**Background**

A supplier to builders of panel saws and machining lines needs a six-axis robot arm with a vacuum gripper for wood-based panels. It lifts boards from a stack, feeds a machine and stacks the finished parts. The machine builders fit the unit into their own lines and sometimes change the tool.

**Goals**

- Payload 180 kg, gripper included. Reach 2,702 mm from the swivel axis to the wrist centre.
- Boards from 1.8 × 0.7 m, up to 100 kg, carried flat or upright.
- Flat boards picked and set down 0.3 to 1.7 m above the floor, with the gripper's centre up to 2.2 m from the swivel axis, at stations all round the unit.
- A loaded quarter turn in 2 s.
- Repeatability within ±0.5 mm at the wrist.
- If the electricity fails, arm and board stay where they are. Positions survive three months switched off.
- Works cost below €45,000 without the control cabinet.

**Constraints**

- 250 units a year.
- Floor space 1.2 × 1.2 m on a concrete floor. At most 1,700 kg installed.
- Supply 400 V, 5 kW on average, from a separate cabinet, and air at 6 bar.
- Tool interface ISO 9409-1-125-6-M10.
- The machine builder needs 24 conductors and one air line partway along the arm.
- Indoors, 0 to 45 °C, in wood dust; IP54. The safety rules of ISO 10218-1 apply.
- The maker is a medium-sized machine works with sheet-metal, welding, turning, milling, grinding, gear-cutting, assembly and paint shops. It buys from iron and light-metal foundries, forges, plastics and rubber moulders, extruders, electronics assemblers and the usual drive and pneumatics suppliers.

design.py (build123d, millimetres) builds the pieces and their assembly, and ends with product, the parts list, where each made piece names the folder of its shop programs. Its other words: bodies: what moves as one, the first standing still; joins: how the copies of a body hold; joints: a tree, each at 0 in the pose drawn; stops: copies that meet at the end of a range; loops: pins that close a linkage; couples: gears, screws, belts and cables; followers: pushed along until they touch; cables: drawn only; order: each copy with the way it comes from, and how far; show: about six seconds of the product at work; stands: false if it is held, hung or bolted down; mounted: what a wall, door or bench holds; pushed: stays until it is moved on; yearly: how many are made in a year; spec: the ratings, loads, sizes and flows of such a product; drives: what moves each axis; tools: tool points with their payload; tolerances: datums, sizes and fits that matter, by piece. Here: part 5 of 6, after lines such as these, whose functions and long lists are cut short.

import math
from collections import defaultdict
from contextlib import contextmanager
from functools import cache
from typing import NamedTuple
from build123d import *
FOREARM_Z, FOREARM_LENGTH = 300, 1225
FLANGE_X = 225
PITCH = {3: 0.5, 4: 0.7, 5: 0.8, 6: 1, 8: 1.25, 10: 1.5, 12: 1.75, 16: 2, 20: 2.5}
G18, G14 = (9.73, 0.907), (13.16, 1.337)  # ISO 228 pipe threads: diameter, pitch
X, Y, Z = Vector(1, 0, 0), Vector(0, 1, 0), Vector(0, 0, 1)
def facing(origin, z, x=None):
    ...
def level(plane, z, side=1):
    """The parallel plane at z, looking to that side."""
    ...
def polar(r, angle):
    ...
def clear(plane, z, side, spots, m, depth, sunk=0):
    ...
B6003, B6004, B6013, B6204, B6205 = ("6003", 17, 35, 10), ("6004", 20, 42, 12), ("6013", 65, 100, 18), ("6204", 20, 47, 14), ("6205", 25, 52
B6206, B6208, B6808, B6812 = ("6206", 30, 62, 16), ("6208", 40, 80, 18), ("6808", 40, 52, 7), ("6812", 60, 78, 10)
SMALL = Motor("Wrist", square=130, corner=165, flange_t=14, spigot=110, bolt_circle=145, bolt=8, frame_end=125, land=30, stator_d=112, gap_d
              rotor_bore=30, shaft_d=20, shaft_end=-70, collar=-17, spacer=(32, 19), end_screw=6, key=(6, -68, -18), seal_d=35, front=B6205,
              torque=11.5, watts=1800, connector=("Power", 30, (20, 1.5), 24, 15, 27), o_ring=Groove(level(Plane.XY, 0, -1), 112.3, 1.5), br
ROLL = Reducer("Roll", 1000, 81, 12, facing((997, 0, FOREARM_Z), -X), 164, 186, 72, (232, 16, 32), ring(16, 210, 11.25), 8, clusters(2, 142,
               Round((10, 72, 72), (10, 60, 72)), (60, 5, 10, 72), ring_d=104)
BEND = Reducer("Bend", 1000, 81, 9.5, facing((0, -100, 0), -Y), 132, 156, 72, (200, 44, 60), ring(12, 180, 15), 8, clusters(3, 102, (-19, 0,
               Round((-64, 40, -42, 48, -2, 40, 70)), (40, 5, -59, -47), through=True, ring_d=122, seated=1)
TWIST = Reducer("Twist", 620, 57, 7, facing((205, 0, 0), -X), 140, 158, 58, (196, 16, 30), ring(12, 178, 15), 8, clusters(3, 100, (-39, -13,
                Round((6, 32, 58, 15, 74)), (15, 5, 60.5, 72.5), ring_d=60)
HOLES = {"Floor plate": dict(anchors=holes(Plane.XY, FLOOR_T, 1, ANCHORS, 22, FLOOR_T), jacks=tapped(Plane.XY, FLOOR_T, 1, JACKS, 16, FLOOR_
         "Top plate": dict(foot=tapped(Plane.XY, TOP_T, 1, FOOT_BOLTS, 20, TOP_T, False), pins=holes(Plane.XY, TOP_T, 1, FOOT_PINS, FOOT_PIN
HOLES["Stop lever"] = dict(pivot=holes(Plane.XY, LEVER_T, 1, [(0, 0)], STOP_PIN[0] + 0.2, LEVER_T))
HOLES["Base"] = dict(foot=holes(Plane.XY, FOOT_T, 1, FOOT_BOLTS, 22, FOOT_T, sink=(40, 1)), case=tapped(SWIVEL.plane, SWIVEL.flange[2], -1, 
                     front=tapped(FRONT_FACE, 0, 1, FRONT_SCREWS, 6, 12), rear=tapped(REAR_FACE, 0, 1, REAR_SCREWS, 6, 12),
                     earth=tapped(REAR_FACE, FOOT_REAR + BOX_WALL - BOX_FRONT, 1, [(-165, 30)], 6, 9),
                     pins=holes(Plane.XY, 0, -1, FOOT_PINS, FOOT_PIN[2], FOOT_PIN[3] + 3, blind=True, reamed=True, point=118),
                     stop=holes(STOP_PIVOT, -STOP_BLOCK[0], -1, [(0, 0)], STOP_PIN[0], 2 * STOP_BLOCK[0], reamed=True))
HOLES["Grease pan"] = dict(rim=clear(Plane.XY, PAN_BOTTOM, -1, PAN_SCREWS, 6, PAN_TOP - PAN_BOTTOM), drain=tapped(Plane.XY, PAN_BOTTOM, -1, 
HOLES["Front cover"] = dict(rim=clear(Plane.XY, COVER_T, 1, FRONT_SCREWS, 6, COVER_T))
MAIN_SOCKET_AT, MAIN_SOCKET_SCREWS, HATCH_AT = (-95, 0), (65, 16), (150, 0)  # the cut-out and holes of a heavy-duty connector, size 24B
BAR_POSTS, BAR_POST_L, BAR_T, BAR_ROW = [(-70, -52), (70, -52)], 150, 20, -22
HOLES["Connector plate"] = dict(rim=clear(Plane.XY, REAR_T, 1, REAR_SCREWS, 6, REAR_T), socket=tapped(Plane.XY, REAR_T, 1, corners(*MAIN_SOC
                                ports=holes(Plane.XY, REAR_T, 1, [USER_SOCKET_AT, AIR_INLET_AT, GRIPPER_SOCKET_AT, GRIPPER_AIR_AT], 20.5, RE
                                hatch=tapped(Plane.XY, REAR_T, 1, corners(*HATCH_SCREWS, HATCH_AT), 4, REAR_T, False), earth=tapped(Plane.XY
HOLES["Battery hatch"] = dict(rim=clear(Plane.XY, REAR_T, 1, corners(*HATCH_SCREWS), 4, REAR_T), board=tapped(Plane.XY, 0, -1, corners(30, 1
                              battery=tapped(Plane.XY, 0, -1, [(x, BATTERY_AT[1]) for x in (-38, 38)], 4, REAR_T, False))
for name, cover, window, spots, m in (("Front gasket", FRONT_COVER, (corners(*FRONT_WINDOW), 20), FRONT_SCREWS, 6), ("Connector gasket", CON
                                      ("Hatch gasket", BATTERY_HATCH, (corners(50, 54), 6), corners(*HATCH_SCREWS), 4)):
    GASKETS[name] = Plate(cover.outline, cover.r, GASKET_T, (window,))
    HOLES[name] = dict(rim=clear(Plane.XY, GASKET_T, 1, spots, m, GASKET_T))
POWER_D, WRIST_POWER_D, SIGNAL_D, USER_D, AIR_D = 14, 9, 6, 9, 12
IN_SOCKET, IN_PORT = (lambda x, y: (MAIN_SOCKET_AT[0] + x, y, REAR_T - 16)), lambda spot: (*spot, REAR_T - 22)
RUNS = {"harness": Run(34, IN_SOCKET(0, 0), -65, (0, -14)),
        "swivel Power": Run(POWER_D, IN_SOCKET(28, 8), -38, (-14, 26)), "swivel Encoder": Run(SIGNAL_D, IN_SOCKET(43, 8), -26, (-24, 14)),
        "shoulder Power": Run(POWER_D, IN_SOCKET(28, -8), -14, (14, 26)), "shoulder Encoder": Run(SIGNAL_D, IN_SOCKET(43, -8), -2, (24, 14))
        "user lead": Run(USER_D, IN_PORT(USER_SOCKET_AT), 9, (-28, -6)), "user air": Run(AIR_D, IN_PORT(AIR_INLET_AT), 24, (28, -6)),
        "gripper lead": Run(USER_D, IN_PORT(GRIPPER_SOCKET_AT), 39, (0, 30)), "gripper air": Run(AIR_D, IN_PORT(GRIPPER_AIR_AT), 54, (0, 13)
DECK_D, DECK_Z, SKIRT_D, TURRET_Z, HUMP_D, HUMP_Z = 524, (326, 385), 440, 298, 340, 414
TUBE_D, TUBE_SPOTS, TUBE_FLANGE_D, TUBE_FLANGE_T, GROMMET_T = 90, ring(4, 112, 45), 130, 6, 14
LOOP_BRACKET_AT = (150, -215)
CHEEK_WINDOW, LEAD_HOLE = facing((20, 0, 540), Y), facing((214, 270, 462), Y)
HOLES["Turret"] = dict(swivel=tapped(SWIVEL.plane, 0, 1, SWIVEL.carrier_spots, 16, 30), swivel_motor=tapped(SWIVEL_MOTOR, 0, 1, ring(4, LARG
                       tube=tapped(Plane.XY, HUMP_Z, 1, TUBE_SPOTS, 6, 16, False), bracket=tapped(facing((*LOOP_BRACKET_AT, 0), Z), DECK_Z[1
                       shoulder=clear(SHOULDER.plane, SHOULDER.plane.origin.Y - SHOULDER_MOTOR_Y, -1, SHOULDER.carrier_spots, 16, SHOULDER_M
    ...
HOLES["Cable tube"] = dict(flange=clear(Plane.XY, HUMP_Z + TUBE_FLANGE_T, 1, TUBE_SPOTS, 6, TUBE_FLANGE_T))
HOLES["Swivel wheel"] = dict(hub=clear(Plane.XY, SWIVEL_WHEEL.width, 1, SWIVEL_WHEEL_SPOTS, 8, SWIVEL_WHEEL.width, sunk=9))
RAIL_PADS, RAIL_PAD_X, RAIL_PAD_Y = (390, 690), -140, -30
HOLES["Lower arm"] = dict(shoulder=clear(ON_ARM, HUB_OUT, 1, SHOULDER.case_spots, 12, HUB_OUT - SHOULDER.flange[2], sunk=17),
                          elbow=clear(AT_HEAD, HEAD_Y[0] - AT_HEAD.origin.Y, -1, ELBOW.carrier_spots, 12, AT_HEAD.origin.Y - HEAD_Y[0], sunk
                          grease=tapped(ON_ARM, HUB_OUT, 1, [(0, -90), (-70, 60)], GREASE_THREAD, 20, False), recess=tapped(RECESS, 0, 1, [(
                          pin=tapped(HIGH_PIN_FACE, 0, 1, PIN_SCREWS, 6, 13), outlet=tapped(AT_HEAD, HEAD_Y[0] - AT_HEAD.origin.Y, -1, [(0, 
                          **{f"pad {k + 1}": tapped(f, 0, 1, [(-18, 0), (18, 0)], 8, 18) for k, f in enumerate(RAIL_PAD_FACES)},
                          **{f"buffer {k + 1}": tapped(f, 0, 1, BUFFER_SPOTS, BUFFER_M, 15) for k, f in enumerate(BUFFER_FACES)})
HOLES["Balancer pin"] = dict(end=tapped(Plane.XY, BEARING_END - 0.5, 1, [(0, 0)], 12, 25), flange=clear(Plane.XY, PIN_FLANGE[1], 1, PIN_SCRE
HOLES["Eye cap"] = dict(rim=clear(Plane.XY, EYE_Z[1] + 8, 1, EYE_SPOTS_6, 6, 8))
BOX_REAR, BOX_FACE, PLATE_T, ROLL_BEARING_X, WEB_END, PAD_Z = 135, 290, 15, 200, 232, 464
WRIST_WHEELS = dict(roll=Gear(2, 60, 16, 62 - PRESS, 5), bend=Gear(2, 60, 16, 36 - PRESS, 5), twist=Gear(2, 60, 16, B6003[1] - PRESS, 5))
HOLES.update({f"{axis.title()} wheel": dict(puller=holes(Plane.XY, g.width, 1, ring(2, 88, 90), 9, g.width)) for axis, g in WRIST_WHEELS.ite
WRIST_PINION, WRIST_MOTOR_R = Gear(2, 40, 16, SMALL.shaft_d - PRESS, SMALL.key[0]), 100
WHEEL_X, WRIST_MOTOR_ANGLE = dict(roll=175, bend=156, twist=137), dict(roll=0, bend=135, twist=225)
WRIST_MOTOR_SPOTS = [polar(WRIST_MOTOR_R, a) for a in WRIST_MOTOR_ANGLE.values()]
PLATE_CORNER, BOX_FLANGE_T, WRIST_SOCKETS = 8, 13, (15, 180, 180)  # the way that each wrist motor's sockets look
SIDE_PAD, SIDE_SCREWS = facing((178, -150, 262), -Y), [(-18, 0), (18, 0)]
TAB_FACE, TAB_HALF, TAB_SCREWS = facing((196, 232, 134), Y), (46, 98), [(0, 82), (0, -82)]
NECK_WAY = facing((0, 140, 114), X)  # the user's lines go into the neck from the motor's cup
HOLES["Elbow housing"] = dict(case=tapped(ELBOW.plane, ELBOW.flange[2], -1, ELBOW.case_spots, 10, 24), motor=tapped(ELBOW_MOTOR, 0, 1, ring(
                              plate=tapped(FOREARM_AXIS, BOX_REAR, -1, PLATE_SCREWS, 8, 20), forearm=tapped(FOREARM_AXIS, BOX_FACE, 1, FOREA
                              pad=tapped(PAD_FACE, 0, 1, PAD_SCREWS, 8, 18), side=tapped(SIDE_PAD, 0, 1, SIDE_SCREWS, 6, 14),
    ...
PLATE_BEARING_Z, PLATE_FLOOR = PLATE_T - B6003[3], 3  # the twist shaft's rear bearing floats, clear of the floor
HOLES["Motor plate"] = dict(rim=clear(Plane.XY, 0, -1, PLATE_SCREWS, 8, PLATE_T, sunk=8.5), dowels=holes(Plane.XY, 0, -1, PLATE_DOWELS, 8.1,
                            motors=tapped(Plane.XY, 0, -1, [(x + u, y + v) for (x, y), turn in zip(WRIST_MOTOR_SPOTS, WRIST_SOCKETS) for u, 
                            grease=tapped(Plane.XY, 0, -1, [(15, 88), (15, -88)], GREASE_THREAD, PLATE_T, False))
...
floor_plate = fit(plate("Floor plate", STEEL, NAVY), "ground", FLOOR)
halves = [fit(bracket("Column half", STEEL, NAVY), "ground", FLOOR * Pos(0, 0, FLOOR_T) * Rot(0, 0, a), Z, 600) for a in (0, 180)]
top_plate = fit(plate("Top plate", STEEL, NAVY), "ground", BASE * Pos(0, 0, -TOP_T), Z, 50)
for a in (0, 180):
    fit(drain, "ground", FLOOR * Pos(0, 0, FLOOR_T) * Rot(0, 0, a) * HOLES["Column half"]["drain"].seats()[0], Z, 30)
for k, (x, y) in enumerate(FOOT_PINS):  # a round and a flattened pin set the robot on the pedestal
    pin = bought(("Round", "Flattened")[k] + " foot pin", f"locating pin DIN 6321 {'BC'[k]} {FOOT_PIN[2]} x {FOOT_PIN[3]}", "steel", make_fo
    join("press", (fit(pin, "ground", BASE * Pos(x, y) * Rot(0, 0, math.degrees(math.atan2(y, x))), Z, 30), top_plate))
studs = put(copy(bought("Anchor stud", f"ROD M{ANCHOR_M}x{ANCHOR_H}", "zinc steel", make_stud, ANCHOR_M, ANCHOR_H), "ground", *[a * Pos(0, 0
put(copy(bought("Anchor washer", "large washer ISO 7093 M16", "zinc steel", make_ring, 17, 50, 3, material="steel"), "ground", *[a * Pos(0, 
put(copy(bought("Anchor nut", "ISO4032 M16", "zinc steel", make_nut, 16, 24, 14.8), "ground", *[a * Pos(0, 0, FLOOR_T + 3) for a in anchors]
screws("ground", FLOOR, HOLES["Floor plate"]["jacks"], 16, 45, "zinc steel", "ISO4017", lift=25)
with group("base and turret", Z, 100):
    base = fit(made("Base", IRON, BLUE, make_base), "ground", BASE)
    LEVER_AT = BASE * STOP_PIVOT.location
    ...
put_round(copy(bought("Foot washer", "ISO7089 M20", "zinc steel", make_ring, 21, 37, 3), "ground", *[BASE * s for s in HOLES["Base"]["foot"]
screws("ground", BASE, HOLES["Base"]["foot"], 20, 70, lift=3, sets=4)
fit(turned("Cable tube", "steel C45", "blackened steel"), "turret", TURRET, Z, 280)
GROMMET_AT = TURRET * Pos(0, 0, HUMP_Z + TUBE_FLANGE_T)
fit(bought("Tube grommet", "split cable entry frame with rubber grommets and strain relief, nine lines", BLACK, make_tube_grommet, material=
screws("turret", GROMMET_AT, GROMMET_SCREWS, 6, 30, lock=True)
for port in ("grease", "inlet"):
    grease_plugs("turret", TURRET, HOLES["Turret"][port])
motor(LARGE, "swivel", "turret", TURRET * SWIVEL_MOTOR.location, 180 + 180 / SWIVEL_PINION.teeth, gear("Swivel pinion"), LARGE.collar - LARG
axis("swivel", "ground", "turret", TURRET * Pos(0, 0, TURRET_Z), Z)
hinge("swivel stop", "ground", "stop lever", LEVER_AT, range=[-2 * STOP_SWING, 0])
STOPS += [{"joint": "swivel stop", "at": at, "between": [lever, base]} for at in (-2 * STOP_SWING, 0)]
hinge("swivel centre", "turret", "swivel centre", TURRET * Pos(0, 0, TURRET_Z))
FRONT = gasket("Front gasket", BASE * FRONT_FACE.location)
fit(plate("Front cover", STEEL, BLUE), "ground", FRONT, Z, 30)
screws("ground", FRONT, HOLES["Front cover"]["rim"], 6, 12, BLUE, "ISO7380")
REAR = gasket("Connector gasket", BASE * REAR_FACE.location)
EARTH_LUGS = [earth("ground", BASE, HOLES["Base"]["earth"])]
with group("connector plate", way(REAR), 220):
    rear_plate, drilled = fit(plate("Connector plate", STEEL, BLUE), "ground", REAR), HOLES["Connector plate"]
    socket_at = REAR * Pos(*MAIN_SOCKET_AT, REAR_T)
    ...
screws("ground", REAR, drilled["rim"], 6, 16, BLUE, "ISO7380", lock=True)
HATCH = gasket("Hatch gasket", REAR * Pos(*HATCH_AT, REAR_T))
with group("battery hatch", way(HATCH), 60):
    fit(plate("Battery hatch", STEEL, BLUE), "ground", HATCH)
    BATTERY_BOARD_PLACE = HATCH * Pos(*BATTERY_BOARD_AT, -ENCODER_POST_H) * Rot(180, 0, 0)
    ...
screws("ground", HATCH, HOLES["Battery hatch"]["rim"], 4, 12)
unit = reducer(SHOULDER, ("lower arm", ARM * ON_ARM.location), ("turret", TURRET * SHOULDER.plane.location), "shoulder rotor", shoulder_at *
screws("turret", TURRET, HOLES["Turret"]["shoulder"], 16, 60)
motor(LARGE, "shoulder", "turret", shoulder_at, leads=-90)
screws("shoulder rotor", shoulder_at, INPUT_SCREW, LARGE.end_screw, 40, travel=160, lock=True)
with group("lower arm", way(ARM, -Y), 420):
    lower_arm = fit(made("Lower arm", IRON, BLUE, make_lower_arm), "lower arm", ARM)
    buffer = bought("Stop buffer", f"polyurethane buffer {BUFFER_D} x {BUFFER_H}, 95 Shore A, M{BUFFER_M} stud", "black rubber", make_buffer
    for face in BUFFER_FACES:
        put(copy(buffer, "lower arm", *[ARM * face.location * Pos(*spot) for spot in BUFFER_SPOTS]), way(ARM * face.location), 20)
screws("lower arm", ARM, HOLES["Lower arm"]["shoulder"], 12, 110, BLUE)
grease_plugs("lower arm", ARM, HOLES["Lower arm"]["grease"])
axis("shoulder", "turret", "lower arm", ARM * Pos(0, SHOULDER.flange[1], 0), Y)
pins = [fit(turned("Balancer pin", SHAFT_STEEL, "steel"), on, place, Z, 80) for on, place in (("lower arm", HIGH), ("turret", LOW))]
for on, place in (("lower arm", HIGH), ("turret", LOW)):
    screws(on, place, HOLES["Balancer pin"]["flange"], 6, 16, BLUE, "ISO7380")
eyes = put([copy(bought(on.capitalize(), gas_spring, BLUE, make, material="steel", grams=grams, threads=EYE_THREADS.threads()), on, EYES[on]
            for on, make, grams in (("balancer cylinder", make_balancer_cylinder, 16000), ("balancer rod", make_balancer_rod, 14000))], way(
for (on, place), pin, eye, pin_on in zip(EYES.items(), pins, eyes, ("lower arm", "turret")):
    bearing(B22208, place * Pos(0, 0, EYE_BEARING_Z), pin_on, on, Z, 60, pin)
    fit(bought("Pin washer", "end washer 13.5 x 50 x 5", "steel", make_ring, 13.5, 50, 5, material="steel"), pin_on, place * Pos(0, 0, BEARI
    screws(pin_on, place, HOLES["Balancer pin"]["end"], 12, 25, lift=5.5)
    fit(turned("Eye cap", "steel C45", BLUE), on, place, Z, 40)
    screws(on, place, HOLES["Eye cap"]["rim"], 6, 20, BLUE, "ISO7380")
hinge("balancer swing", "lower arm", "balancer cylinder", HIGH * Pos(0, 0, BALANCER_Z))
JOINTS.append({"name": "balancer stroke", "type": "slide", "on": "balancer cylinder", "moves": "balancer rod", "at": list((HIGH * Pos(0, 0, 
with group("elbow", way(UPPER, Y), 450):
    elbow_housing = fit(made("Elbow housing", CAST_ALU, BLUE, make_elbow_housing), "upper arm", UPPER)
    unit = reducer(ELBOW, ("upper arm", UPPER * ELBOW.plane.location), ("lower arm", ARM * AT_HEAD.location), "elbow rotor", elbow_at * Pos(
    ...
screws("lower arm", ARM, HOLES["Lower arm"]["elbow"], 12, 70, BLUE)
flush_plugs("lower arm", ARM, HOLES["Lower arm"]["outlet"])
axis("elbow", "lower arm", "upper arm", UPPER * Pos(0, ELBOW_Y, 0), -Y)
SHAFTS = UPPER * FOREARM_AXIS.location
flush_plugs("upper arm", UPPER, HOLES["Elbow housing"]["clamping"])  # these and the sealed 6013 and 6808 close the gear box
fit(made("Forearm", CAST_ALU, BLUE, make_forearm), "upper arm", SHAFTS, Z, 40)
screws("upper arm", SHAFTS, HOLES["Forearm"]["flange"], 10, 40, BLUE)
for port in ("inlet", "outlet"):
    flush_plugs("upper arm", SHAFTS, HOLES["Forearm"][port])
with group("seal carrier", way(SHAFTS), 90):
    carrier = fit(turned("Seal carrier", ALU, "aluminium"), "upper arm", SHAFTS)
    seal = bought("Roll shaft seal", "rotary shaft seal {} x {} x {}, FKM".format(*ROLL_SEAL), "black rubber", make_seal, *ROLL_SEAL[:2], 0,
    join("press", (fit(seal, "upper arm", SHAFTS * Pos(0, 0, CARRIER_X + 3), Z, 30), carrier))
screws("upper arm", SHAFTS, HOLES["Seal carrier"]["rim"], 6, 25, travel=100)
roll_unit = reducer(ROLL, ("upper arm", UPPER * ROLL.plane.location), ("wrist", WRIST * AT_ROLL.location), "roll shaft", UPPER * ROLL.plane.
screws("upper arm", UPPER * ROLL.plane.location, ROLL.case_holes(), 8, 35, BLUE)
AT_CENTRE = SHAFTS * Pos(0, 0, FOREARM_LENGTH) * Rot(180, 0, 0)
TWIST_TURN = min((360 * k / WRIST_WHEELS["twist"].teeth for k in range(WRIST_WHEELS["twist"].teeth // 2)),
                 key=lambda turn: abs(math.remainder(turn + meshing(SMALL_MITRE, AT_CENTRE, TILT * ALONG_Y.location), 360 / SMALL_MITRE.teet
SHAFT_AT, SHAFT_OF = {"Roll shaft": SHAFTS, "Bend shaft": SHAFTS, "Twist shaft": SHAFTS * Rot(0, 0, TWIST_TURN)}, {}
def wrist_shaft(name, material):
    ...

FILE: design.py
def shaft_keys(name, keys):
    for k in keys:
        key(name.lower(), SHAFT_AT[name], *KEYSEATS[name][k])


with group("roll shaft", way(SHAFTS, -Z), 900):
    wrist_shaft("Roll shaft", "structural steel S355")
    roll_bearing = bearing(B6013, SHAFTS * Pos(0, 0, ROLL_BEARING_X), "roll shaft", "upper arm", -Z, 60, SHAFT_OF["Roll shaft"], elbow_housing)
    shaft_keys("Roll shaft", (0, 1))
washers("upper arm", UPPER, HOLES["Elbow housing"]["retainer"], "Retaining washer", "large washer ISO 7093 M6", 6.4, 18, 1.6)
screws("upper arm", UPPER, HOLES["Elbow housing"]["retainer"], 6, 12, "zinc steel", "ISO7380", lift=1.6, travel=80)
with group("wrist body", way(SHAFTS), 1200):
    wrist_body = fit(made("Wrist body", IRON, BLUE, make_wrist_body), "wrist", WRIST)
    with group("bend and twist shafts", way(SHAFTS, -Z), 260):
        wrist_shaft("Bend shaft", "steel C45")
        bearing(B6208, SHAFTS * Pos(0, 0, FOREARM_LENGTH + NECK_BEARING_X), "bend shaft", "wrist", Z, 140, SHAFT_OF["Bend shaft"], wrist_body)
        fit(turned("Pinion spacer", "structural steel S355", "steel"), "bend shaft", WRIST * ALONG_X.location, Z, 90)
        shim("bend shaft", AT_CENTRE * Pos(0, 0, BIG_MITRE.end), MITRE_SHIM, -Z, 40, BIG_MITRE.bore)
        shaft_keys("Bend shaft", (1,))
        bend_pinion = fit(mitre(BIG_MITRE, "Large"), "bend shaft", AT_CENTRE, -Z, 40)
        join("press", (bend_pinion, SHAFT_OF["Bend shaft"]))
        steady = bought("Steady bush", "sintered bronze bush 20 x 24 x 20, oiled", "brass", make_ring, NEEDLE[0] + 0.2, BEND_SHAFT.inner[1] - 0.1, 20, 0.5, material="bronze")  # it keeps the twist shaft from whirling
        join("glue", (fit(steady, "bend shaft", SHAFTS * Pos(0, 0, sum(BEND_SHAFT_X) / 2), -Z, 560), SHAFT_OF["Bend shaft"]))
        needle = bought("Needle bearing", "drawn cup needle bearing HK2012, 20 x 26 x 12", "steel", make_ring, NEEDLE[0] + 0.05, *NEEDLE[1:], 0.6, material="bearing steel")
        for depth in (NEEDLE_SPAN, NEEDLE[2] + 1):
            join("press", (fit(needle, "bend shaft", SHAFTS * Pos(0, 0, BEND_SHAFT_X[1] - depth), Z, 90), SHAFT_OF["Bend shaft"]))
        with group("twist shaft", way(SHAFTS), 1120):
            wrist_shaft("Twist shaft", SHAFT_STEEL)
            stub = fit(turned("Twist stub", "hardened shaft steel", "steel"), "twist shaft", SHAFT_AT["Twist shaft"], Z, 30)
            pin = bought("Stub pin", "ISO2338 {}x{}".format(*STUB_PIN), "steel", make_ring, 0, *STUB_PIN)
            join("press", (stub, SHAFT_OF["Twist shaft"]), (fit(pin, "twist shaft", SHAFT_AT["Twist shaft"] * STUB_PIN_HOLE.seats(-(NEEDLE[0] + STUB_PIN[1]) / 2)[0], Z, 25), stub))
            thrust = bought("Thrust bearing", "axial needle bearing AXK2035 with two washers, 20 x 35 x 4", "steel", make_ring, THRUST_BEARING[0] + 0.1, *THRUST_BEARING[1:], material="bearing steel")
            fit(thrust, "twist shaft", SHAFTS * Pos(0, 0, BEND_SHAFT_X[1]), Z, 40)
            shim("twist shaft", SHAFTS * Pos(0, 0, TWIST_SHOULDERS[1] - MITRE_SHIM), MITRE_SHIM, Z, 40)
            key("twist shaft", SHAFT_AT["Twist shaft"], *KEYSEATS["Twist stub"][0])
            twist_pinion = fit(mitre(SMALL_MITRE, "Small"), "twist shaft", AT_CENTRE * Rot(0, 0, -TWIST_TURN), -Z, 30)
            join("press", (twist_pinion, stub))
    join("glue", (fit(turned("Neck spacer", "structural steel S355", "steel"), "wrist", WRIST * ALONG_X.location, -Z, 1010), wrist_body))
screws("wrist", WRIST, HOLES["Wrist body"]["roll"], 10, 35, BLUE, sets=len(ROLL.carrier_spots))
bearing(B6808, SHAFTS * Pos(0, 0, INNER_BEARING_X), "bend shaft", "roll shaft", -Z, 80, None, SHAFT_OF["Roll shaft"])
fit(turned("Bearing spacer", "structural steel S355", "steel"), "bend shaft", SHAFTS, -Z, 80)
WHEELS = {}
for name in ("roll", "bend", "twist"):
    if name == "twist":
        fit(bought("Thrust washer", "thrust washer 20 x 42 x 2.9, bronze, picked for 0.1 of end play", "brass", make_ring, 20.2, 42, 2.9, material="bronze"), "twist shaft", SHAFTS * Pos(0, 0, WHEEL_X[name] + WRIST_WHEELS[name].width), -Z, 50)
    shaft_keys(f"{name.title()} shaft", (0,) * (name != "roll"))
    WHEELS[name] = fit(gear(f"{name.title()} wheel"), f"{name} shaft", SHAFT_AT[f"{name.title()} shaft"] * Pos(0, 0, WHEEL_X[name]), -Z, 90)
    join("press", (WHEELS[name], SHAFT_OF[f"{name.title()} shaft"]))
PLATE_AT = SHAFTS * Pos(0, 0, BOX_REAR - PLATE_T)
shim("twist shaft", SHAFTS * Pos(0, 0, BOX_REAR), WHEEL_X["twist"] - BOX_REAR, -Z, 30, B6003[1])
bearing(B6003, PLATE_AT * Pos(0, 0, PLATE_BEARING_Z), "twist shaft", "upper arm", -Z, 30, SHAFT_OF["Twist shaft"])
dowels = put(copy(bought("Plate dowel", "ISO2338 8x20", "steel", make_ring, 0, 8, 20), "upper arm", *[UPPER * s for s in HOLES["Elbow housing"]["dowels"].seats(-12)]), way(SHAFTS, -Z), 20)
join("press", *[(dowel, elbow_housing) for dowel in dowels])
put(copy(made("Motor plate", ALU, BLUE, make_motor_plate), "upper arm", PLATE_AT), path=[list(way(PLATE_AT) * -16), list(way(UPPER) * 330)])
screws("upper arm", PLATE_AT, HOLES["Motor plate"]["rim"], 8, 20)
grease_plugs("upper arm", PLATE_AT, HOLES["Motor plate"]["grease"])
WRIST_STAGE = WRIST_WHEELS["roll"].teeth / WRIST_PINION.teeth
for (name, angle), spot, sockets in zip(WRIST_MOTOR_ANGLE.items(), WRIST_MOTOR_SPOTS, WRIST_SOCKETS):
    facing_wheel = angle + 180 + (0.5 - angle * WRIST_WHEELS[name].teeth / 360 % 1) * 360 / WRIST_PINION.teeth
    motor(SMALL, name, "upper arm", PLATE_AT * Pos(*spot) * Rot(0, 0, sockets) * Rot(180, 0, 0), sockets - facing_wheel, gear("Wrist pinion"), BOX_REAR - PLATE_T - WHEEL_X[name] - WRIST_PINION.width, 0)
    hinge(f"{name} shaft", "upper arm", f"{name} shaft", SHAFTS * Pos(0, 0, WHEEL_X[name]))
axis("roll", "upper arm", "wrist", WRIST * AT_ROLL.location, -Z)

# ---------------------------------------------------------------- axes 5 and 6: the wrist
flush_plugs("wrist", WRIST, HOLES["Wrist body"]["outlet"])

with group("tilting housing", way(TILT, X), 260):
    tilting_housing = fit(made("Tilting housing", CAST_ALU, BLUE, make_tilting_housing), "tilt", TILT)
    flush_plugs("tilt", TILT, HOLES["Tilting housing"]["outlet"])
    seal = bought("Fork seal", "rotary shaft seal {} x {} x {}, NBR".format(*FORK_SEAL), "black rubber", make_seal, *FORK_SEAL[:2], 0, FORK_SEAL[2], material="rubber NBR")
    join("press", (fit(seal, "tilt", TILT * ALONG_Y.location * Pos(0, 0, FORK_Y[1]), Z, 50), tilting_housing))
BEND_CARRIER, TO_CENTRE = WRIST * BEND.plane.location, Pos(0, 0, BEND.plane.origin.Y)
BEND_INPUT = BEND_CARRIER * Rot(0, 0, meshing(BIG_MITRE, BEND_CARRIER * TO_CENTRE, AT_CENTRE))
with group("bend reducer", way(TILT, -Y), 170):
    bend_unit = reducer(BEND, ("tilt", TILT * BEND.plane.location), ("wrist", BEND_CARRIER), "bend input", BEND_INPUT, None, 0)
    shim("bend input", BEND_INPUT * TO_CENTRE * Pos(0, 0, BIG_MITRE.end), MITRE_SHIM, -Z, 40, BIG_MITRE.bore)
    key("bend input", BEND_INPUT, *BEND.input_key)
    bend_wheel = fit(mitre(BIG_MITRE, "Large"), "bend input", BEND_INPUT * TO_CENTRE, -Z, 50)
    join("press", (bend_wheel, bend_unit[1]))
screws("wrist", BEND_CARRIER, BEND.carrier_holes(), 10, 90)
screws("tilt", TILT * BEND.plane.location, BEND.case_holes()._replace(face=level(Plane.XY, BEND.flange[2]), spots=BEND.case_spots), 8, 35)
ROUND_COVER_AT = TILT * level(BEND.plane, BEND.plane.origin.Y - RIGHT_CHEEK_Y).location
fit(turned("Round cover", CAST_ALU, BLUE), "tilt", ROUND_COVER_AT, Z, 30)
screws("tilt", ROUND_COVER_AT, HOLES["Round cover"]["rim"], 6, 25, BLUE)
grease_plugs("tilt", ROUND_COVER_AT, HOLES["Round cover"]["grease"])
axis("bend", "wrist", "tilt", TILT, Y)

bearing(B6812, TILT * ALONG_Y.location * Pos(0, 0, POCKET_Y - B6812[3]), "wrist", "tilt", Z, 50, None, tilting_housing)
CROSS = {}
for name, plane, on, link in (("cross shaft", ALONG_Y, "wrist", WRIST), ("second shaft", SECOND_AXIS, "tilt", TILT)):  # two cartridges, which draw out whole
    place = TILT * plane.location
    with group(name, way(place), 110):
        sleeve, shaft = fit(turned("Gear sleeve", "steel C45", "steel"), on, link * plane.location), fit(turned("Cross shaft", SHAFT_STEEL, "steel"), name, place, Z, 90)
        bearing(B6004, place * Pos(0, 0, SLEEVE_START), name, on, -Z, 40, shaft, sleeve)
        bearing(B6004, place * Pos(0, 0, SLEEVE_END - B6004[3]), name, on, Z, 40, shaft, sleeve)
        shim(name, place * Pos(0, 0, SMALL_MITRE.end), SLEEVE_START - SMALL_MITRE.end, -Z, 30)
        shim(name, place * Pos(0, 0, SLEEVE_END), TWIST_GEAR_Y - SLEEVE_END, Z, 30)
        for sizes in KEYSEATS["Cross shaft"]:
            key(name, place, *sizes)
        CROSS[name] = fit(mitre(SMALL_MITRE, "Small"), name, place, -Z, 30), fit(gear("Twist gear"), name, place * Pos(0, 0, TWIST_GEAR_Y), Z, 30)
        join("press", *[(g, shaft) for g in CROSS[name]])
    hinge(name, "tilt", name, place * Pos(0, 0, POCKET_Y))
dog_screw = bought("Sleeve screw, thread lock", "set screw with dog point ISO 4028 M8x25", "blackened steel", make_dog_screw, material="steel", threads=[male(8, PITCH[8], 0, 21)])
fit(dog_screw, "wrist", WRIST * Pos(0, DOG_SCREW_Y, SLEEVE_D / 2), Z, 40)
washers("tilt", TILT, HOLES["Tilting housing"]["sleeve"], "Retaining washer", "large washer ISO 7093 M6", 6.4, 18, 1.6)
screws("tilt", TILT, HOLES["Tilting housing"]["sleeve"], 6, 12, "zinc steel", "ISO7380", lift=1.6, travel=40)
IDLER_AT = TILT * IDLER_AXIS.location
idler_pin = fit(bought("Idler pin", "hardened dowel pin ISO 8734 20 x 45", "steel", make_ring, 0, *IDLER_PIN, 0.5, material="hardened steel"), "tilt", IDLER_AT * Pos(0, 0, IDLER_FOOT), Z, 50)
join("press", (idler_pin, tilting_housing))
fit(bought("Idler spacer", "thrust ring 20 x 36 x 4.9, bronze", "brass", make_ring, 20.2, 36, 4.9, material="bronze"), "tilt", IDLER_AT * Pos(0, 0, POCKET_Y), Z, 40)
with group("idler", way(IDLER_AT), 40):
    idler = fit(gear("Twist idler"), "idler", IDLER_AT * Pos(0, 0, TWIST_GEAR_Y))
    join("press", (fit(needle, "idler", IDLER_AT * Pos(0, 0, TWIST_GEAR_Y + 1.5), Z, 30), idler))
fit(bought("Idler washer", "thrust washer 20 x 36 x 1.5, bronze", "brass", make_ring, 20.2, 36, 1.5, material="bronze"), "tilt", IDLER_AT * Pos(0, 0, LEFT_CHEEK_Y - 1.5), Z, 20)
hinge("idler", "tilt", "idler", IDLER_AT * Pos(0, 0, TWIST_GEAR_Y))
GEAR_COVER_AT = TILT * level(ALONG_Y, LEFT_CHEEK_Y).location
fit(made("Gear cover", ALU, BLUE, make_gear_cover), "tilt", GEAR_COVER_AT, Z, 30)
screws("tilt", GEAR_COVER_AT, HOLES["Gear cover"]["rim"], 6, 20, BLUE)
grease_plugs("tilt", GEAR_COVER_AT, HOLES["Gear cover"]["grease"])

TWIST_CASE, TOOL_FACE, TO_APEX = TILT * TWIST.plane.location, TOOL * ALONG_X.location, Pos(0, 0, TWIST.plane.origin.X - SECOND_AXIS.origin.X) * Rot(180, 0, 0)
TWIST_INPUT = TWIST_CASE * Rot(0, 0, -meshing(SMALL_MITRE, TWIST_CASE * TO_APEX, PLACES["Cross shaft"][1]))
with group("twist reducer", way(TILT, X), 90):
    twist_unit = reducer(TWIST, ("tilt", TWIST_CASE), ("tool", TOOL * facing((TWIST.plane.origin.X - FLANGE_X, 0, 0), -X).location), "twist input", TWIST_INPUT, None, 0)
    shim("twist input", TWIST_INPUT * Pos(0, 0, TWIST.length), 1, Z, 30, SMALL_MITRE.bore)
    key("twist input", TWIST_INPUT, *TWIST.input_key)
    twist_wheel = fit(mitre(SMALL_MITRE, "Small"), "twist input", TWIST_INPUT * TO_APEX, -Z, 30)
    join("press", (twist_wheel, twist_unit[1]))
screws("tilt", TWIST_CASE, TWIST.case_holes(), 8, 30, BLUE)
dowel = bought("Dowel pin", "ISO2338 10x20", "steel", make_ring, 0, 10, 20)
with group("tool flange", way(TOOL_FACE), 30):
    tool_flange = fit(turned("Tool flange", "steel C45", "#b9a24a"), "tool", TOOL_FACE)
    join("press", (fit(dowel, "tool", TOOL_FACE * Pos(*TOOL_DOWEL[0], -10), Z, 25), tool_flange))
screws("tool", TOOL_FACE, HOLES["Tool flange"]["carrier"], 8, 25)
fit(bought("Flange plug", "screw plug DIN 908 M20x1.5", "zinc steel", make_flange_plug, material="steel", threads=[male(FLANGE_PLUG.d, FLANGE_PLUG.pitch, 0, -14)]), "tool", TOOL_FACE * FLANGE_PLUG.seats()[0], Z, 30)
axis("twist", "tilt", "tool", TOOL * Pos(-30, 0, 0), X)

hinge("bend input", "tilt", "bend input", BEND_INPUT)
hinge("twist input", "tilt", "twist input", TWIST_INPUT)
couple("roll shaft", "roll", ROLL.ratio, roll_unit[1], roll_unit[2], unit=True)
couple("bend input", "bend", BEND.ratio, bend_unit[1], bend_unit[2], unit=True)
couple("bend shaft", "bend input", (BEND.ratio - 1) / BEND.ratio, bend_pinion, bend_wheel)  # 1 to 1, less the turn of the tilting housing
couple("twist input", "twist", -TWIST.ratio, twist_unit[1], twist_unit[2], unit=True)
couple("second shaft", "twist input", 1, CROSS["second shaft"][0], twist_wheel)
couple("idler", "second shaft", -1, idler, CROSS["second shaft"][1])
couple("cross shaft", "idler", -1, CROSS["cross shaft"][1], idler)
couple("twist shaft", "cross shaft", 1, twist_pinion, CROSS["cross shaft"][0])
for name in WHEELS:
    couple(f"{name} rotor", f"{name} shaft", WRIST_STAGE, MOTORS[name]["pinion"], WHEELS[name])

# ---------------------------------------------------------------- supports of harness and hose
LOOP_AT = TURRET * Plane((LOOP_BRACKET_AT[0], LOOP_BRACKET_AT[1] + 20, DECK_Z[1] + 5), -Y, -X).location
LOOP_CLAMP, LOOP_RING = LOOP_AT * facing((67, 60, 0), -X).location, LOOP_AT * facing((73, LOOP_RING_Z, LOOP_RING_BACK), X).location
hose_ring = bought("Hose ring", "split ring clamp with end cuff for corrugated hose 80, foot with brass inserts", "black plastic", make_hose_ring, material="PA6-GF30", threads=RING_THREADS.threads())
with group("loop bracket", way(TURRET, -Y), 150):
    fit(bracket("Loop bracket", STEEL, BLACK), "turret", LOOP_AT)
    harness_clamp("turret", LOOP_CLAMP)
    fit(hose_ring, "turret", LOOP_RING, Z, 30)
    screws("turret", LOOP_AT, HOLES["Loop bracket"]["ring"], 8, 16)
screws("turret", LOOP_AT, HOLES["Loop bracket"]["foot"], 8, 20, sets=2)
RAIL_CLAMPS = [ARM * ON_RAIL.location * Pos(0, z) for z in RAIL_CLAMP_Z]
ARM_RINGS = [ARM * facing((RAIL_X, RAIL_Y - RAIL_T, z), -Y, X * side).location for z, side in zip(RAIL_RING_Z, (1, -1))]  # their cuffs face each other
with group("harness rail", way(ARM, -X), 160):
    fit(bracket("Harness rail", STEEL, BLACK), "lower arm", ARM)
    for z in RAIL_PADS:
        fit(bracket("Standoff", STEEL, BLACK), "lower arm", ARM * Pos(0, 0, z), -Y, 20)
    screws("lower arm", ARM, HOLES["Harness rail"]["standoffs"], 6, 10, "zinc steel", "ISO7380")
    for place in RAIL_CLAMPS:
        harness_clamp("lower arm", place, 16)
    nuts("lower arm", ARM, HOLES["Harness rail"]["clamps"], 6)
    guard("Arm guard", "lower arm", RAIL_CLAMPS[1], ARM, HOLES["Harness rail"]["guard"])
    for place in ARM_RINGS:
        fit(hose_ring, "lower arm", place, Z, 30)
    screws("lower arm", ARM, HOLES["Harness rail"]["rings"], 8, 16, lock=True)
for z in RAIL_PADS:
    screws("lower arm", ARM * Pos(0, 0, z), HOLES["Standoff"]["foot"], 8, 20)
ELBOW_BRACKET_AT, ELBOW_CLAMP = UPPER * SIDE_PAD.location * Rot(0, 0, 180) * Rot(90, 0, 0), UPPER * ELBOW_CLAMP_FACE.location
fit(bracket("Elbow bracket", STEEL, BLACK), "upper arm", ELBOW_BRACKET_AT, Y, 60)
screws("upper arm", ELBOW_BRACKET_AT, HOLES["Elbow bracket"]["foot"], 6, 16)
HANGER = ELBOW_CLAMP * Pos(0, 0, -ELBOW_HANGER.t)
with group("elbow hanger", way(UPPER, -Y), 120):
    fit(plate("Elbow hanger", STEEL, BLACK), "upper arm", HANGER)
    harness_clamp("upper arm", ELBOW_CLAMP)
    guard("Elbow guard", "upper arm", ELBOW_CLAMP, HANGER, HOLES["Elbow hanger"]["guard"])
screws("upper arm", HANGER, HOLES["Elbow hanger"]["bracket"], 6, 12, "zinc steel", "ISO7380")
TAB_AT = UPPER * TAB_FACE.location

with group("socket tab", way(TAB_AT), 40):
    fit(plate("Socket tab", STEEL, BLUE), "upper arm", TAB_AT)
    for name, place in zip((air_socket, user_socket, user_socket), HOLES["Socket tab"]["sockets"].seats()):
        fit(name, "upper arm", TAB_AT * place, Z, 40)
        fit(panel_nut, "upper arm", TAB_AT * place * Pos(0, 0, -USER_TAB.t - 4), -Z, 25)
screws("upper arm", TAB_AT, HOLES["Socket tab"]["rim"], 6, 12, BLUE, "ISO7380")
RETRACTOR_AT = UPPER * Pos(0, TOP_HOSE_Y, PAD_Z + CHANNEL_T)
CHANNEL_AT = RETRACTOR_AT * ALONG_X.location
fit(bracket("Retractor plate", SHEET_ALU, "white paint"), "upper arm", CHANNEL_AT, Y, 60)
screws("upper arm", CHANNEL_AT, HOLES["Retractor plate"]["pad"], 8, 20, lock=True)
retractor = f"spring retractor for corrugated hose 80, stroke {RETRACTOR_STROKE}"
case, carriage, *_ = put(copy(bought("Retractor", retractor, "#e6e6e3 paint", make_retractor, material="aluminium", grams=4600, threads=[t for h in RETRACTOR_THREADS for t in h.threads()]), "upper arm", RETRACTOR_AT)
                         + copy(bought("Retractor carriage", retractor, "anodised aluminium", make_retractor_carriage, material="aluminium", threads=CARRIAGE_THREADS.threads()), "carriage", RETRACTOR_AT)
                         + copy(bought("Retractor track", retractor, "black plastic", make_retractor_track, material="acetal (POM)"), "upper arm", RETRACTOR_AT)
                         + copy(bought("Retractor cover", retractor, "#dfe04a plastic", make_retractor_cover, material="PA6"), "upper arm", RETRACTOR_AT)
                         + copy(bought("Retractor end cap", retractor, BLACK, make_retractor_cap, material="aluminium", threads=GUIDE_THREADS.threads()), "upper arm", RETRACTOR_AT), way(UPPER), 60)
for word in ("left", "right"):
    screws("upper arm", CHANNEL_AT, HOLES["Retractor plate"][word], 6, 12, "zinc steel", "ISO7380")
# The rear ring clamps the hose to the carriage; the front ring only guides it. Paid out, the hose goes once round the wrist, which is what roll and twist
# may take together while it is fitted: the controller's limits for this tool are set so. The hose keeps its drawn shape as it slides
clamp_ring = bought("Top hose ring", "split ring clamp for corrugated hose 80, drilled foot", "black plastic", make_top_ring, HOSE_D, material="PA6-GF30")
guide_ring = bought("Hose guide ring", "split sliding ring for corrugated hose 80, drilled foot", "black plastic", make_top_ring, HOSE_D + 2, material="PA6-GF30")
top_rings = []
for name, on, x in zip((clamp_ring, guide_ring), ("carriage", "upper arm"), TOP_RINGS_X):
    place = RETRACTOR_AT * Pos(x, 0, RING_PAD_Z) * Rot(0, 0, 90)
    top_rings.append(fit(name, on, place, Z, 30))
    screws(on, place, TOP_RING_SCREWS, 8, 20, travel=TOP_RING_D)
conduit, protector = "corrugated conduit 80, polyamide", bought("Hose protector", "clip-on protector and coupling ring for corrugated hose 80", "black plastic", make_protector, material="PA6")
hose = fit(bought("Top hose", conduit, HOSE_BLUE, make_hose, *HOSE_WAY[:2], HOSE_COUPLING_AT, material="PA12"), "carriage", UPPER, X, 600)
coupling = fit(protector, "carriage", UPPER * Plane(HOSE_COUPLING_AT, z_dir=HOSE_SLANT).location, Z, 40)
front_hose = fit(bought("Front hose", conduit + ", short", HOSE_BLUE, make_hose, HOSE_COUPLING_AT, *HOSE_WAY[2:], material="PA12"), "carriage", UPPER, HOSE_SLANT, 30)
join("clamp", (top_rings[0], hose), (coupling, hose), (coupling, front_hose), (fit(protector, "carriage", UPPER * Plane(PROTECTOR_AT, z_dir=HOSE_END).location, Z, 300), front_hose))
JOINTS.append({"name": "hose feed", "type": "slide", "on": "upper arm", "moves": "carriage", "at": list((RETRACTOR_AT * Pos(TOP_RINGS_X[0], 0, sum(SLOT_Z) / 2)).position), "axis": list(way(UPPER, X)),
               "range": [0, RETRACTOR_STROKE], "holds_by": [carriage, case]})  # the unit's own spring holds the carriage on its rear stop
STOPS += [{"joint": "hose feed", "at": at, "between": [carriage, case]} for at in (0, RETRACTOR_STROKE)]

# ---------------------------------------------------------------- gripper
ANODISED, CUP_PORTS = "anodised aluminium", []
BRIGHT = dict(finish="zinc steel", standard="ISO7380")


def slot_nuts(frame, face, spots, along, travel):
    """Nuts under the lips of a profile's slot; face looks out of the slot, its x runs along it."""
    nut = bought("Slot nut", "T-slot nut for profile, slot 8, M8", "zinc steel", make_slot_nut, material="steel", threads=[female(8, 1.25, 1.2, -6.4)])
    put(copy(nut, "tool", *[frame * face.location * Pos(x, y, -SLOT_LIP) for x, y in spots]), way(frame, along), travel)


def cup(holder_at, d, screw=20):
    fit(made("Cup holder", ALU, ANODISED, make_cup_holder), "tool", holder_at, Z, 30)
    screws("tool", holder_at, HOLES["Cup holder"]["screws"], 8, screw)
    sold_as, place, word = f"vacuum suction cup {d} mm for wood, with stem G1/4 and check valve", holder_at * Pos(0, 0, HOLDER[2]), "Large" if d == CUP_D_LARGE else "Small"
    put(copy(bought(f"{word} suction cup", sold_as, CUP_BLUE, make_cup, d, material="rubber NBR"), "tool", place)
        + copy(bought(f"{word} cup insert", sold_as, "#20233a plastic", make_cup_insert, d, material="PA6"), "tool", place)
        + copy(bought(f"{word} cup stem", sold_as, "nickel", make_cup_stem, d, material="aluminium", threads=[male(*G14, 0, -8)]), "tool", place), way(place), 30)
    port = holder_at * HOLES["Cup holder"]["port"].seats()[0]
    fit(bought("Tube fitting", "push-in fitting G1/8, tube 8", "nickel", make_fitting, material="brass", threads=[male(*G18, 0, -6)]), "tool", port, Z, 15)
    CUP_PORTS.append(port * Pos(0, 0, 21))


def on_front(y, z, x=BEAM_FRONT):
    return TOOL * facing((x, y, z), X).location


def on_top(y, z):
    """The frame of a bracket that lies on a beam: x to the front, y up."""
    return TOOL * facing((BEAM_FRONT - PROFILE / 2, y, z), -Y).location


OUTRIGGER_HOLDER = on_front(*SMALL_CUP_SPOTS[1]) * Rot(0, 0, 180)
with group("adapter", way(TOOL_FACE), 30):
    adapter = fit(turned("Adapter", ALU, ANODISED), "tool", TOOL_FACE)
    join("press", (fit("Dowel pin", "tool", TOOL_FACE * Pos(*TOOL_DOWEL[0], ADAPTER_L - 14), Z, 25), adapter))
with group("gripper", way(TOOL, X), 60):
    CENTRE_AT = on_front(0, 0, ADAPTER_L)
    fit(made("Centre plate", ALU, NAVY, make_centre_plate), "tool", CENTRE_AT)
    TOOL_RING = on_front(*TOOL_RING_AT, ADAPTER_L) * Rot(180, 0, 0)
    fit(hose_ring, "tool", TOOL_RING, Z, 30)
    screws("tool", CENTRE_AT, HOLES["Centre plate"]["ring"], 8, 16, lock=True)
    for side in (1, -1):
        with group(f"{'left' if side > 0 else 'right'} rail", way(TOOL, X), 40):
            fit(made("Rail", "aluminium 6063-T6", ANODISED, make_profile, 2, RAILS_Z[1] - RAILS_Z[0], "Rail"), "tool", TOOL * Pos(RAILS_BACK + PROFILE, side * RAILS_Y, RAILS_Z[0]))
            slot_nuts(TOOL, facing((RAILS_BACK, side * RAILS_Y, 0), -X, Z), [(z, 0) for z in [z for y, z in CENTRE_SCREWS if y > 0] + [*BOX_STRIPS_Z, VALVE_Z]], -Z, 1720)
            slot_nuts(TOOL, facing((RAILS_FRONT, side * RAILS_Y, 0), X, Z), [(z + PROFILE / 2 + 26, 0) for z in BEAMS_Z], Z, 1550)
    screws("tool", CENTRE_AT, HOLES["Centre plate"]["rails"], 8, 25, **BRIGHT)
    for k, z in enumerate(BEAMS_Z):
        holders = [(y, d) for spots, d in ((CUP_SPOTS, CUP_D_LARGE), (SMALL_CUP_SPOTS, CUP_D_SMALL)) for y, at in spots if at == z]
        brackets = [RAILS_Y, -RAILS_Y] + [DUCT_Y] * (k in DUCT_BEAMS)
        outriggers = [("Cup outrigger", SMALL_CUP_SPOTS[1][0]), ("Foam outrigger", FOAM_POST_Y)] * (k == 0)
        with group(f"cross beam {k + 1}", way(TOOL, X), 120):
            beam = fit(made("Cross beam", "aluminium 6063-T6", ANODISED, make_profile, 1, 2 * BEAM_HALF, "Cross beam"), "tool", on_top(BEAM_HALF, z))
            slot_nuts(TOOL, facing((BEAM_FRONT - PROFILE / 2, 0, z + PROFILE / 2), Z, Y), [(y, 0) for y in brackets + [EJECTORS_Y - 23, EJECTORS_Y + 23] + [y + s for _, y in outriggers for s in (-22, 22)]], Y, 620)
            slot_nuts(TOOL, facing((BEAM_FRONT, 0, z), X), [(y + s, 0) for y, _ in holders for s, _ in HOLDER_SCREWS], Y, 620)
            for y in CLIPS_Y * (k in CLIP_BEAMS):
                clip = bought("Cable clip", "quarter-turn cable clip for slot 8", "black plastic", make_cable_clip, material="PA6")
                spot = on_front(y, z)
                join("clamp", (put(copy(clip, "tool", spot), way(spot), 20, turn={"at": list(spot.position), "axis": list(way(spot)), "angle": 90})[0], beam))
            for side in (1, -1):
                cap = bought("End cap", "end cap for profile 40 x 40", "black plastic", make_end_cap, material="PA6")
                join("press", (fit(cap, "tool", TOOL * facing((BEAM_FRONT - PROFILE / 2, side * BEAM_HALF, z), Y * side).location, Z, 20), beam))
            fit(bracket("Ejector bracket", STEEL, NAVY), "tool", on_top(EJECTORS_Y, z), -X, 90)
            screws("tool", on_top(EJECTORS_Y, z), HOLES["Ejector bracket"]["beam"], 8, 14, **BRIGHT)
            stack = TOOL * Pos(BEAM_FRONT - PROFILE / 2 - 5, EJECTORS_Y, z - STACK_DROP)
            ejectors = []
            for n in range(EJECTOR_COUNT[k]):
                ejector = bought("Ejector", "stackable compact vacuum ejector 65 l/min, normally open, with vacuum switch, 24 V 2 W", "#dcdcda plastic", make_ejector, material="PA6-GF30", grams=190)
                ejectors.append(fit(ejector, "tool", stack * Pos(0, 0, -n * EJECTOR[2]), -Z, 30))
            for j in range(len(holders) + len(outriggers), len(EJECTOR_OUTLETS) * len(ejectors)):  # the outlets that get no tube
                outlet, n = divmod(j, len(ejectors))
                blank = bought("Blanking stopper", "push-in blanking stopper for tube 8", "black plastic", make_blanking_plug, material="acetal (POM)")
                join("press", (fit(blank, "tool", stack * facing((EJECTOR_OUTLETS[outlet], EJECTOR[1] / 2 + 15, -(n + 0.5) * EJECTOR[2]), Y).location, Z, 20), ejectors[n]))
            screws("tool", stack, clear(Plane.XY, -EJECTOR_COUNT[k] * EJECTOR[2], -1, EJECTOR_SCREWS, 4, 0), 4, (30, 50, 70)[EJECTOR_COUNT[k] - 1])
            for name, y in outriggers:
                fit(bracket(name, STEEL, NAVY), "tool", on_top(y, z), Y, 30)
                screws("tool", on_top(y, z), OUTRIGGER_FOOT, 8, 16, **BRIGHT)
            if outriggers:
                area = "area vacuum gripper 72 x 78 with slit foam pad and check valves, on a guided air cylinder with post"
                put(copy(bought("Area gripper", area, ANODISED, make_area_gripper, material="aluminium", threads=FOAM_THREADS.threads()), "tool", on_front(*FOAM_AT))
                    + copy(bought("Foam pad", area, "#2f2f31 plastic", make_foam_pad, material="foam"), "tool", on_front(*FOAM_AT)), way(TOOL, Z), 60)
                screws("tool", on_top(FOAM_POST_Y, z), HOLES["Foam outrigger"]["unit"], 8, 16, **BRIGHT)
            for y, d in holders:
                cup(on_front(y, z), d)
            if outriggers:
                cup(OUTRIGGER_HOLDER, CUP_D_SMALL, 25)
                nuts("tool", on_top(SMALL_CUP_SPOTS[1][0], z), HOLES["Cup outrigger"]["holder"], 8)
        if k == min(DUCT_BEAMS):
            fit(bought("Cable duct", "slotted cable duct 32 x 36, with two rivet nuts", ANODISED, make_duct, material="aluminium", threads=DUCT_THREADS.threads()), "tool", TOOL, -Z, 1650)
        for y in brackets:
            place = TOOL * Pos(RAILS_FRONT, y, z + PROFILE / 2)
            fit(bought("Angle bracket", "gusset bracket 40 x 40 for slot 8", "zinc steel", make_angle_bracket, material="zinc"), "tool", place, X, 60)
            screws("tool", place, clear(Plane.XY, 4, 1, [(20, 0)], 8, 4), 8, 14, **BRIGHT)
            screws("tool", place, clear(ALONG_X, 4, 1, [(0, 26)], 8, 4), 8, 14, **BRIGHT)
    VALVE_AT, VALVE_STRIP = on_front(0, VALVE_Z, RAILS_BACK), on_front(0, VALVE_Z, RAILS_BACK - BOX_STRIP.t)
    with group("valve terminal", way(TOOL, -X), 120):
        fit(plate("Box strip", ALU, NAVY), "tool", VALVE_STRIP)
        valves = "air distributor with five outlets and a 5/2 valve, 24 V 1 W"
        fit(bought("Valve terminal", valves, "nickel", make_valve_terminal, material="aluminium", grams=800, threads=VALVE_THREADS.threads()), "tool", VALVE_AT, Z, 30)
        screws("tool", VALVE_STRIP, clear(Plane.XY, 0, -1, [(y, 0) for y in BOX_SCREWS_Y], 6, BOX_STRIP.t), 6, 12, **BRIGHT)
    for z, side in zip(RAILS_Z, (-1, 1)):
        place = TOOL * facing((RAILS_BACK + PROFILE, 0, z), Z * side, -Y).location
        fit(plate("End plate", SHEET_ALU, "#dcd8d2 paint"), "tool", place, Z, 30)
        screws("tool", place, HOLES["End plate"]["rails"], 5, 16, "zinc steel")
    with group("terminal box", way(TOOL, -X), 40):
        wired = "terminal box IP65 with brass inserts and fieldbus node, 24 V 4 A"
        put(copy(bought("Terminal box", wired, "#c9c9c6 plastic", make_terminal_box, material="PC", grams=1500, threads=BOX_THREADS.threads()), "tool", TOOL)
            + copy(bought("Fieldbus node", wired, "grey plastic", make_fieldbus_node, material="PA6", grams=400), "tool", TOOL))
        strips = [on_front(0, z, RAILS_BACK - BOX_STRIP.t) for z in BOX_STRIPS_Z]
        for place in strips:
            fit(plate("Box strip", ALU, NAVY), "tool", place, Z, 20)
            screws("tool", place, HOLES["Box strip"]["box"], 6, 12, **BRIGHT)
    for place in (*strips, VALVE_STRIP):
        screws("tool", place, HOLES["Box strip"]["rails"], 8, 16, **BRIGHT)
screws("tool", CENTRE_AT, HOLES["Centre plate"]["bolts"], 10, 130, lock=True)


# ================================================================ cables
# Supply rails, all from the control cabinet through the main socket (the cabinet's two-channel stop circuit cuts the drives and lets the brakes close):
#   motors    400 V from six servo drives; axes 1 to 3: 23 A, 48 A peak, 4 x 4 mm2; axes 4 to 6: 8 A, 18 A peak, 4 x 1.5 mm2; one power lead each, with earth.
#             Rated torque holds to 1500 rpm and rated power above; the drives share a bus and its capacitors, and take 5 kVA in the mean
#   brakes    24 V from the cabinet's brake outputs, 1.2 A each on axes 1 to 3 and 0.6 A on axes 4 to 6; a pair in each power lead, beside the thermistor's pair
#   earth     from the main socket to a screw of its own in the base and in the connector plate, and in each power lead to the motor, which earths its link;
#             the power socket's shell earths the motor's cover through a bare thread
#   encoders  5 V 0.1 A and RS-485 from each drive, 3.6 V from the battery board in the base for the two sensors and the controller that count turns; one encoder lead each
#   user      24 conductors and earth, 24 V 2.5 A, and air at 6 bar, from the base to the socket tab on the elbow
#   gripper   24 V 4 A with fieldbus, and air, from sockets of their own through the corrugated hose to the terminal box and the valve terminal; an M12 lead to each ejector
# The cabinet holds the fuses. The leads of axes 3 to 6 and the user's lines are drawn as one sleeve from where they meet to the elbow, and as its branch over the wrist motors
CABLES = []
SLEEVE, LEAD, BLUE_TUBE, PALE_TUBE = "#7a736e fabric", "black rubber", "#1f8fd6 plastic", "#cfd0cc plastic"
EARTH, SLEEVE_END_Y, BRANCH_D = "green and yellow plastic", 70, 36


def via(on, frame, point=(0, 0, 0), direction=None):
    return on, (frame * Pos(*point)).position, direction and way(frame, Vector(direction).normalized())


def cable(d, finish, *stations):
    """Where a station gives no direction, the cable follows the longer of its two legs most."""
    points = [p for _, p, _ in stations]
    legs = [(b - a) * (b - a).length for a, b in zip(points, points[1:])]
    ways = [given or (legs[max(k - 1, 0)] + legs[min(k, len(legs) - 1)]).normalized() for k, (_, _, given) in enumerate(stations)]
    CABLES.append({"d": d, "finish": finish, "through": [[on, [round(v, 1) for v in p], [round(v, 3) for v in w]] for (on, p, _), w in zip(stations, ways)]})


def through_clamp(on, place, side=1, along=0):
    return via(on, place, (0, along, HARNESS_D / 2 + 5), Y * side)


def through_ring(on, place, side=1, along=0):
    return via(on, place, (0, along, RING_H), Y * side)


def to_plug(name, use):
    on, plug = MOTORS[name]["on"], MOTORS[name]["plugs"][use]
    return via(on, plug, (0, 0, 25), -Z), via(on, plug, (0, 0, 0), -Z)

def up_the_base(name):
    """From its socket through the clamp bar and the cable tube to the grommet; it twists between these two clamps."""
    _, start, lane, (x, y) = RUNS[name]
    return (via("ground", REAR, start, -Z), *[via("ground", REAR, (lane, BAR_ROW, -BAR_POST_L - z), -Z) for z in (0, BAR_T)], via("ground", BASE, (-128 + x, (y - lane) / 2, 56 - x), X),
            via("ground", BASE, (x, y, 168), Z), *[via("turret", GROMMET_AT, (x, y, z), Z) for z in (0, GROMMET_T)])


def on_turret(*points):
    return [via("turret", TURRET, p) for p in points]


def on_upper(*points):
    return [via("upper arm", UPPER, p) for p in points]


def on_tool(*points):
    """A point may have its direction after it."""
    return [via("tool", TOOL, p[:3], p[3:] or None) for p in points]


def from_sleeve(k):
    """Where the k-th lead leaves the harness at the elbow."""
    return via("upper arm", ELBOW_CLAMP, (17 * math.cos(k), SLEEVE_END_Y, HARNESS_D / 2 + 5 + 17 * math.sin(k)), Y)


def at_port(frame, port, side=1):
    """A line leaves the port, or with side -1 comes to it."""
    return via("tool", frame * port.location, direction=Z * side)


def into_box(x, y):
    """Through a gland of the terminal box to the fieldbus node."""
    return [via("tool", TOOL, (BOX_TOP[0] + x, y, z), -Z) for z in (BOX_TOP[1], NODE_Z)]


def stack_front(k, n, x, y, side):
    """A port of the n-th ejector under the k-th beam; the line leaves it toward that side."""
    return via("tool", TOOL, (BEAM_FRONT - PROFILE / 2 - 5 + x, EJECTORS_Y + y, BEAMS_Z[k] - STACK_DROP - (n + 0.5) * EJECTOR[2]), Y * side)


# ---------------------------------------------------------------- the harness; inside the base
SLEEVE_MOUTH = via("turret", GROMMET_AT, (0, -20, GROMMET_T + 60), Z)
for name, finish in (("harness", SLEEVE), ("user lead", LEAD), ("user air", BLUE_TUBE)):
    cable(RUNS[name].d, finish, *up_the_base(name), via("turret", GROMMET_AT, (0.75 * RUNS[name].spot[0], -20, GROMMET_T + 60), Z))
cable(HARNESS_D, SLEEVE, SLEEVE_MOUTH, via("turret", TURRET, (20, -130, 665), (-0.3, -1, 0.3)), via("turret", TURRET, (-140, -250, 585), (-0.2, 0, -1)),
      via("turret", TURRET, (20, -231, 450), X), through_clamp("turret", LOOP_CLAMP, 1, 22), via("turret", TURRET, (305, -250, 620), (0.1, -0.1, 1)),
      *[through_clamp("lower arm", place) for place in RAIL_CLAMPS], via("lower arm", ARM, (-26, -280, 1000)), *[through_clamp("upper arm", ELBOW_CLAMP, 1, y) for y in (-20, SLEEVE_END_Y)])
BRANCH = [through_clamp("upper arm", ELBOW_CLAMP, 1, SLEEVE_END_Y), *on_upper((-40, -255, 295), (-108, -150, 385), (-114, 30, 366), (-116, 118, 280), (-102, 162, 172)), via("upper arm", UPPER, (-20, 172, 128), (1, -0.05, -0.1))]
cable(BRANCH_D, SLEEVE, *BRANCH)
for use, d, wrist_d, k in (("Power", POWER_D, WRIST_POWER_D, 0), ("Encoder", SIGNAL_D, SIGNAL_D, 1)):
    cable(d, LEAD, *up_the_base("swivel " + use), *on_turret((-40, 45, 550 + 20 * k), (-130, 105, 635 + 28 * k), (-250 + 20 * k, 135, 635 + 28 * k)), *to_plug("swivel", use))
    cable(d, LEAD, *up_the_base("shoulder " + use), *on_turret((20 + 8 * k, 48, 515 + 14 * k), (26 + 6 * k, 130, 538 + 16 * k), (90, 186, 505 + 14 * k), (172, 204, 458 - 8 * k)),
          via("turret", TURRET * LEAD_HOLE.location, (-6 + 14 * k, 6 * k, -8), Z), *on_turret((212 + 8 * k, 312 + 24 * k, 492 + 12 * k)), to_plug("shoulder", use)[1])
    cable(wrist_d, LEAD, from_sleeve(k), *on_upper((-70, -258 + 14 * k, 205)), via("upper arm", UPPER, (-160 - 8 * k, -212 + 22 * k, 228), Y), to_plug("twist", use)[1])
    cable(wrist_d, LEAD, from_sleeve(2 + k), *on_upper((-70, -258 + 14 * k, 255)), via("upper arm", UPPER, (-160 - 8 * k, -216 + 22 * k, 352), (0, 1, 0.4)), to_plug("bend", use)[1])
    cable(wrist_d, LEAD, BRANCH[3], *on_upper((-150 + 6 * k, 100, 325 - 14 * k), (-136 - 8 * k, 168 - 20 * k, 318 - 8 * k)), to_plug("roll", use)[1])
    cable(d, LEAD, BRANCH[4], *on_upper((-130, 190, 205 - 30 * k), (-128, 275 + 30 * k, 140 - 50 * k)), to_plug("elbow", use)[1])
for k, (d, finish, bend) in enumerate(((AIR_D, BLUE_TUBE, (192, 168, 158)), (USER_D, LEAD, (190, 168, 128)), (USER_D, LEAD, (190, 168, 94)))):
    spot, end = polar(9, 90 + 120 * k), TAB_AT * HOLES["Socket tab"]["sockets"].seats()[k]
    cable(d, finish, BRANCH[-1], *[via("upper arm", UPPER * NECK_WAY.location, (*spot, x), Z) for x in (90, 136)], *on_upper(bend), via("upper arm", end, (0, 0, -22), Z))
for k, lug in enumerate(EARTH_LUGS):
    cable(4.5, EARTH, via("ground", lug, direction=Z), via("ground", REAR, (MAIN_SOCKET_AT[0] - 36, 26 + 8 * k, -60 + 24 * k)), via("ground", REAR, IN_SOCKET(-46, 12 - 10 * k), Z))
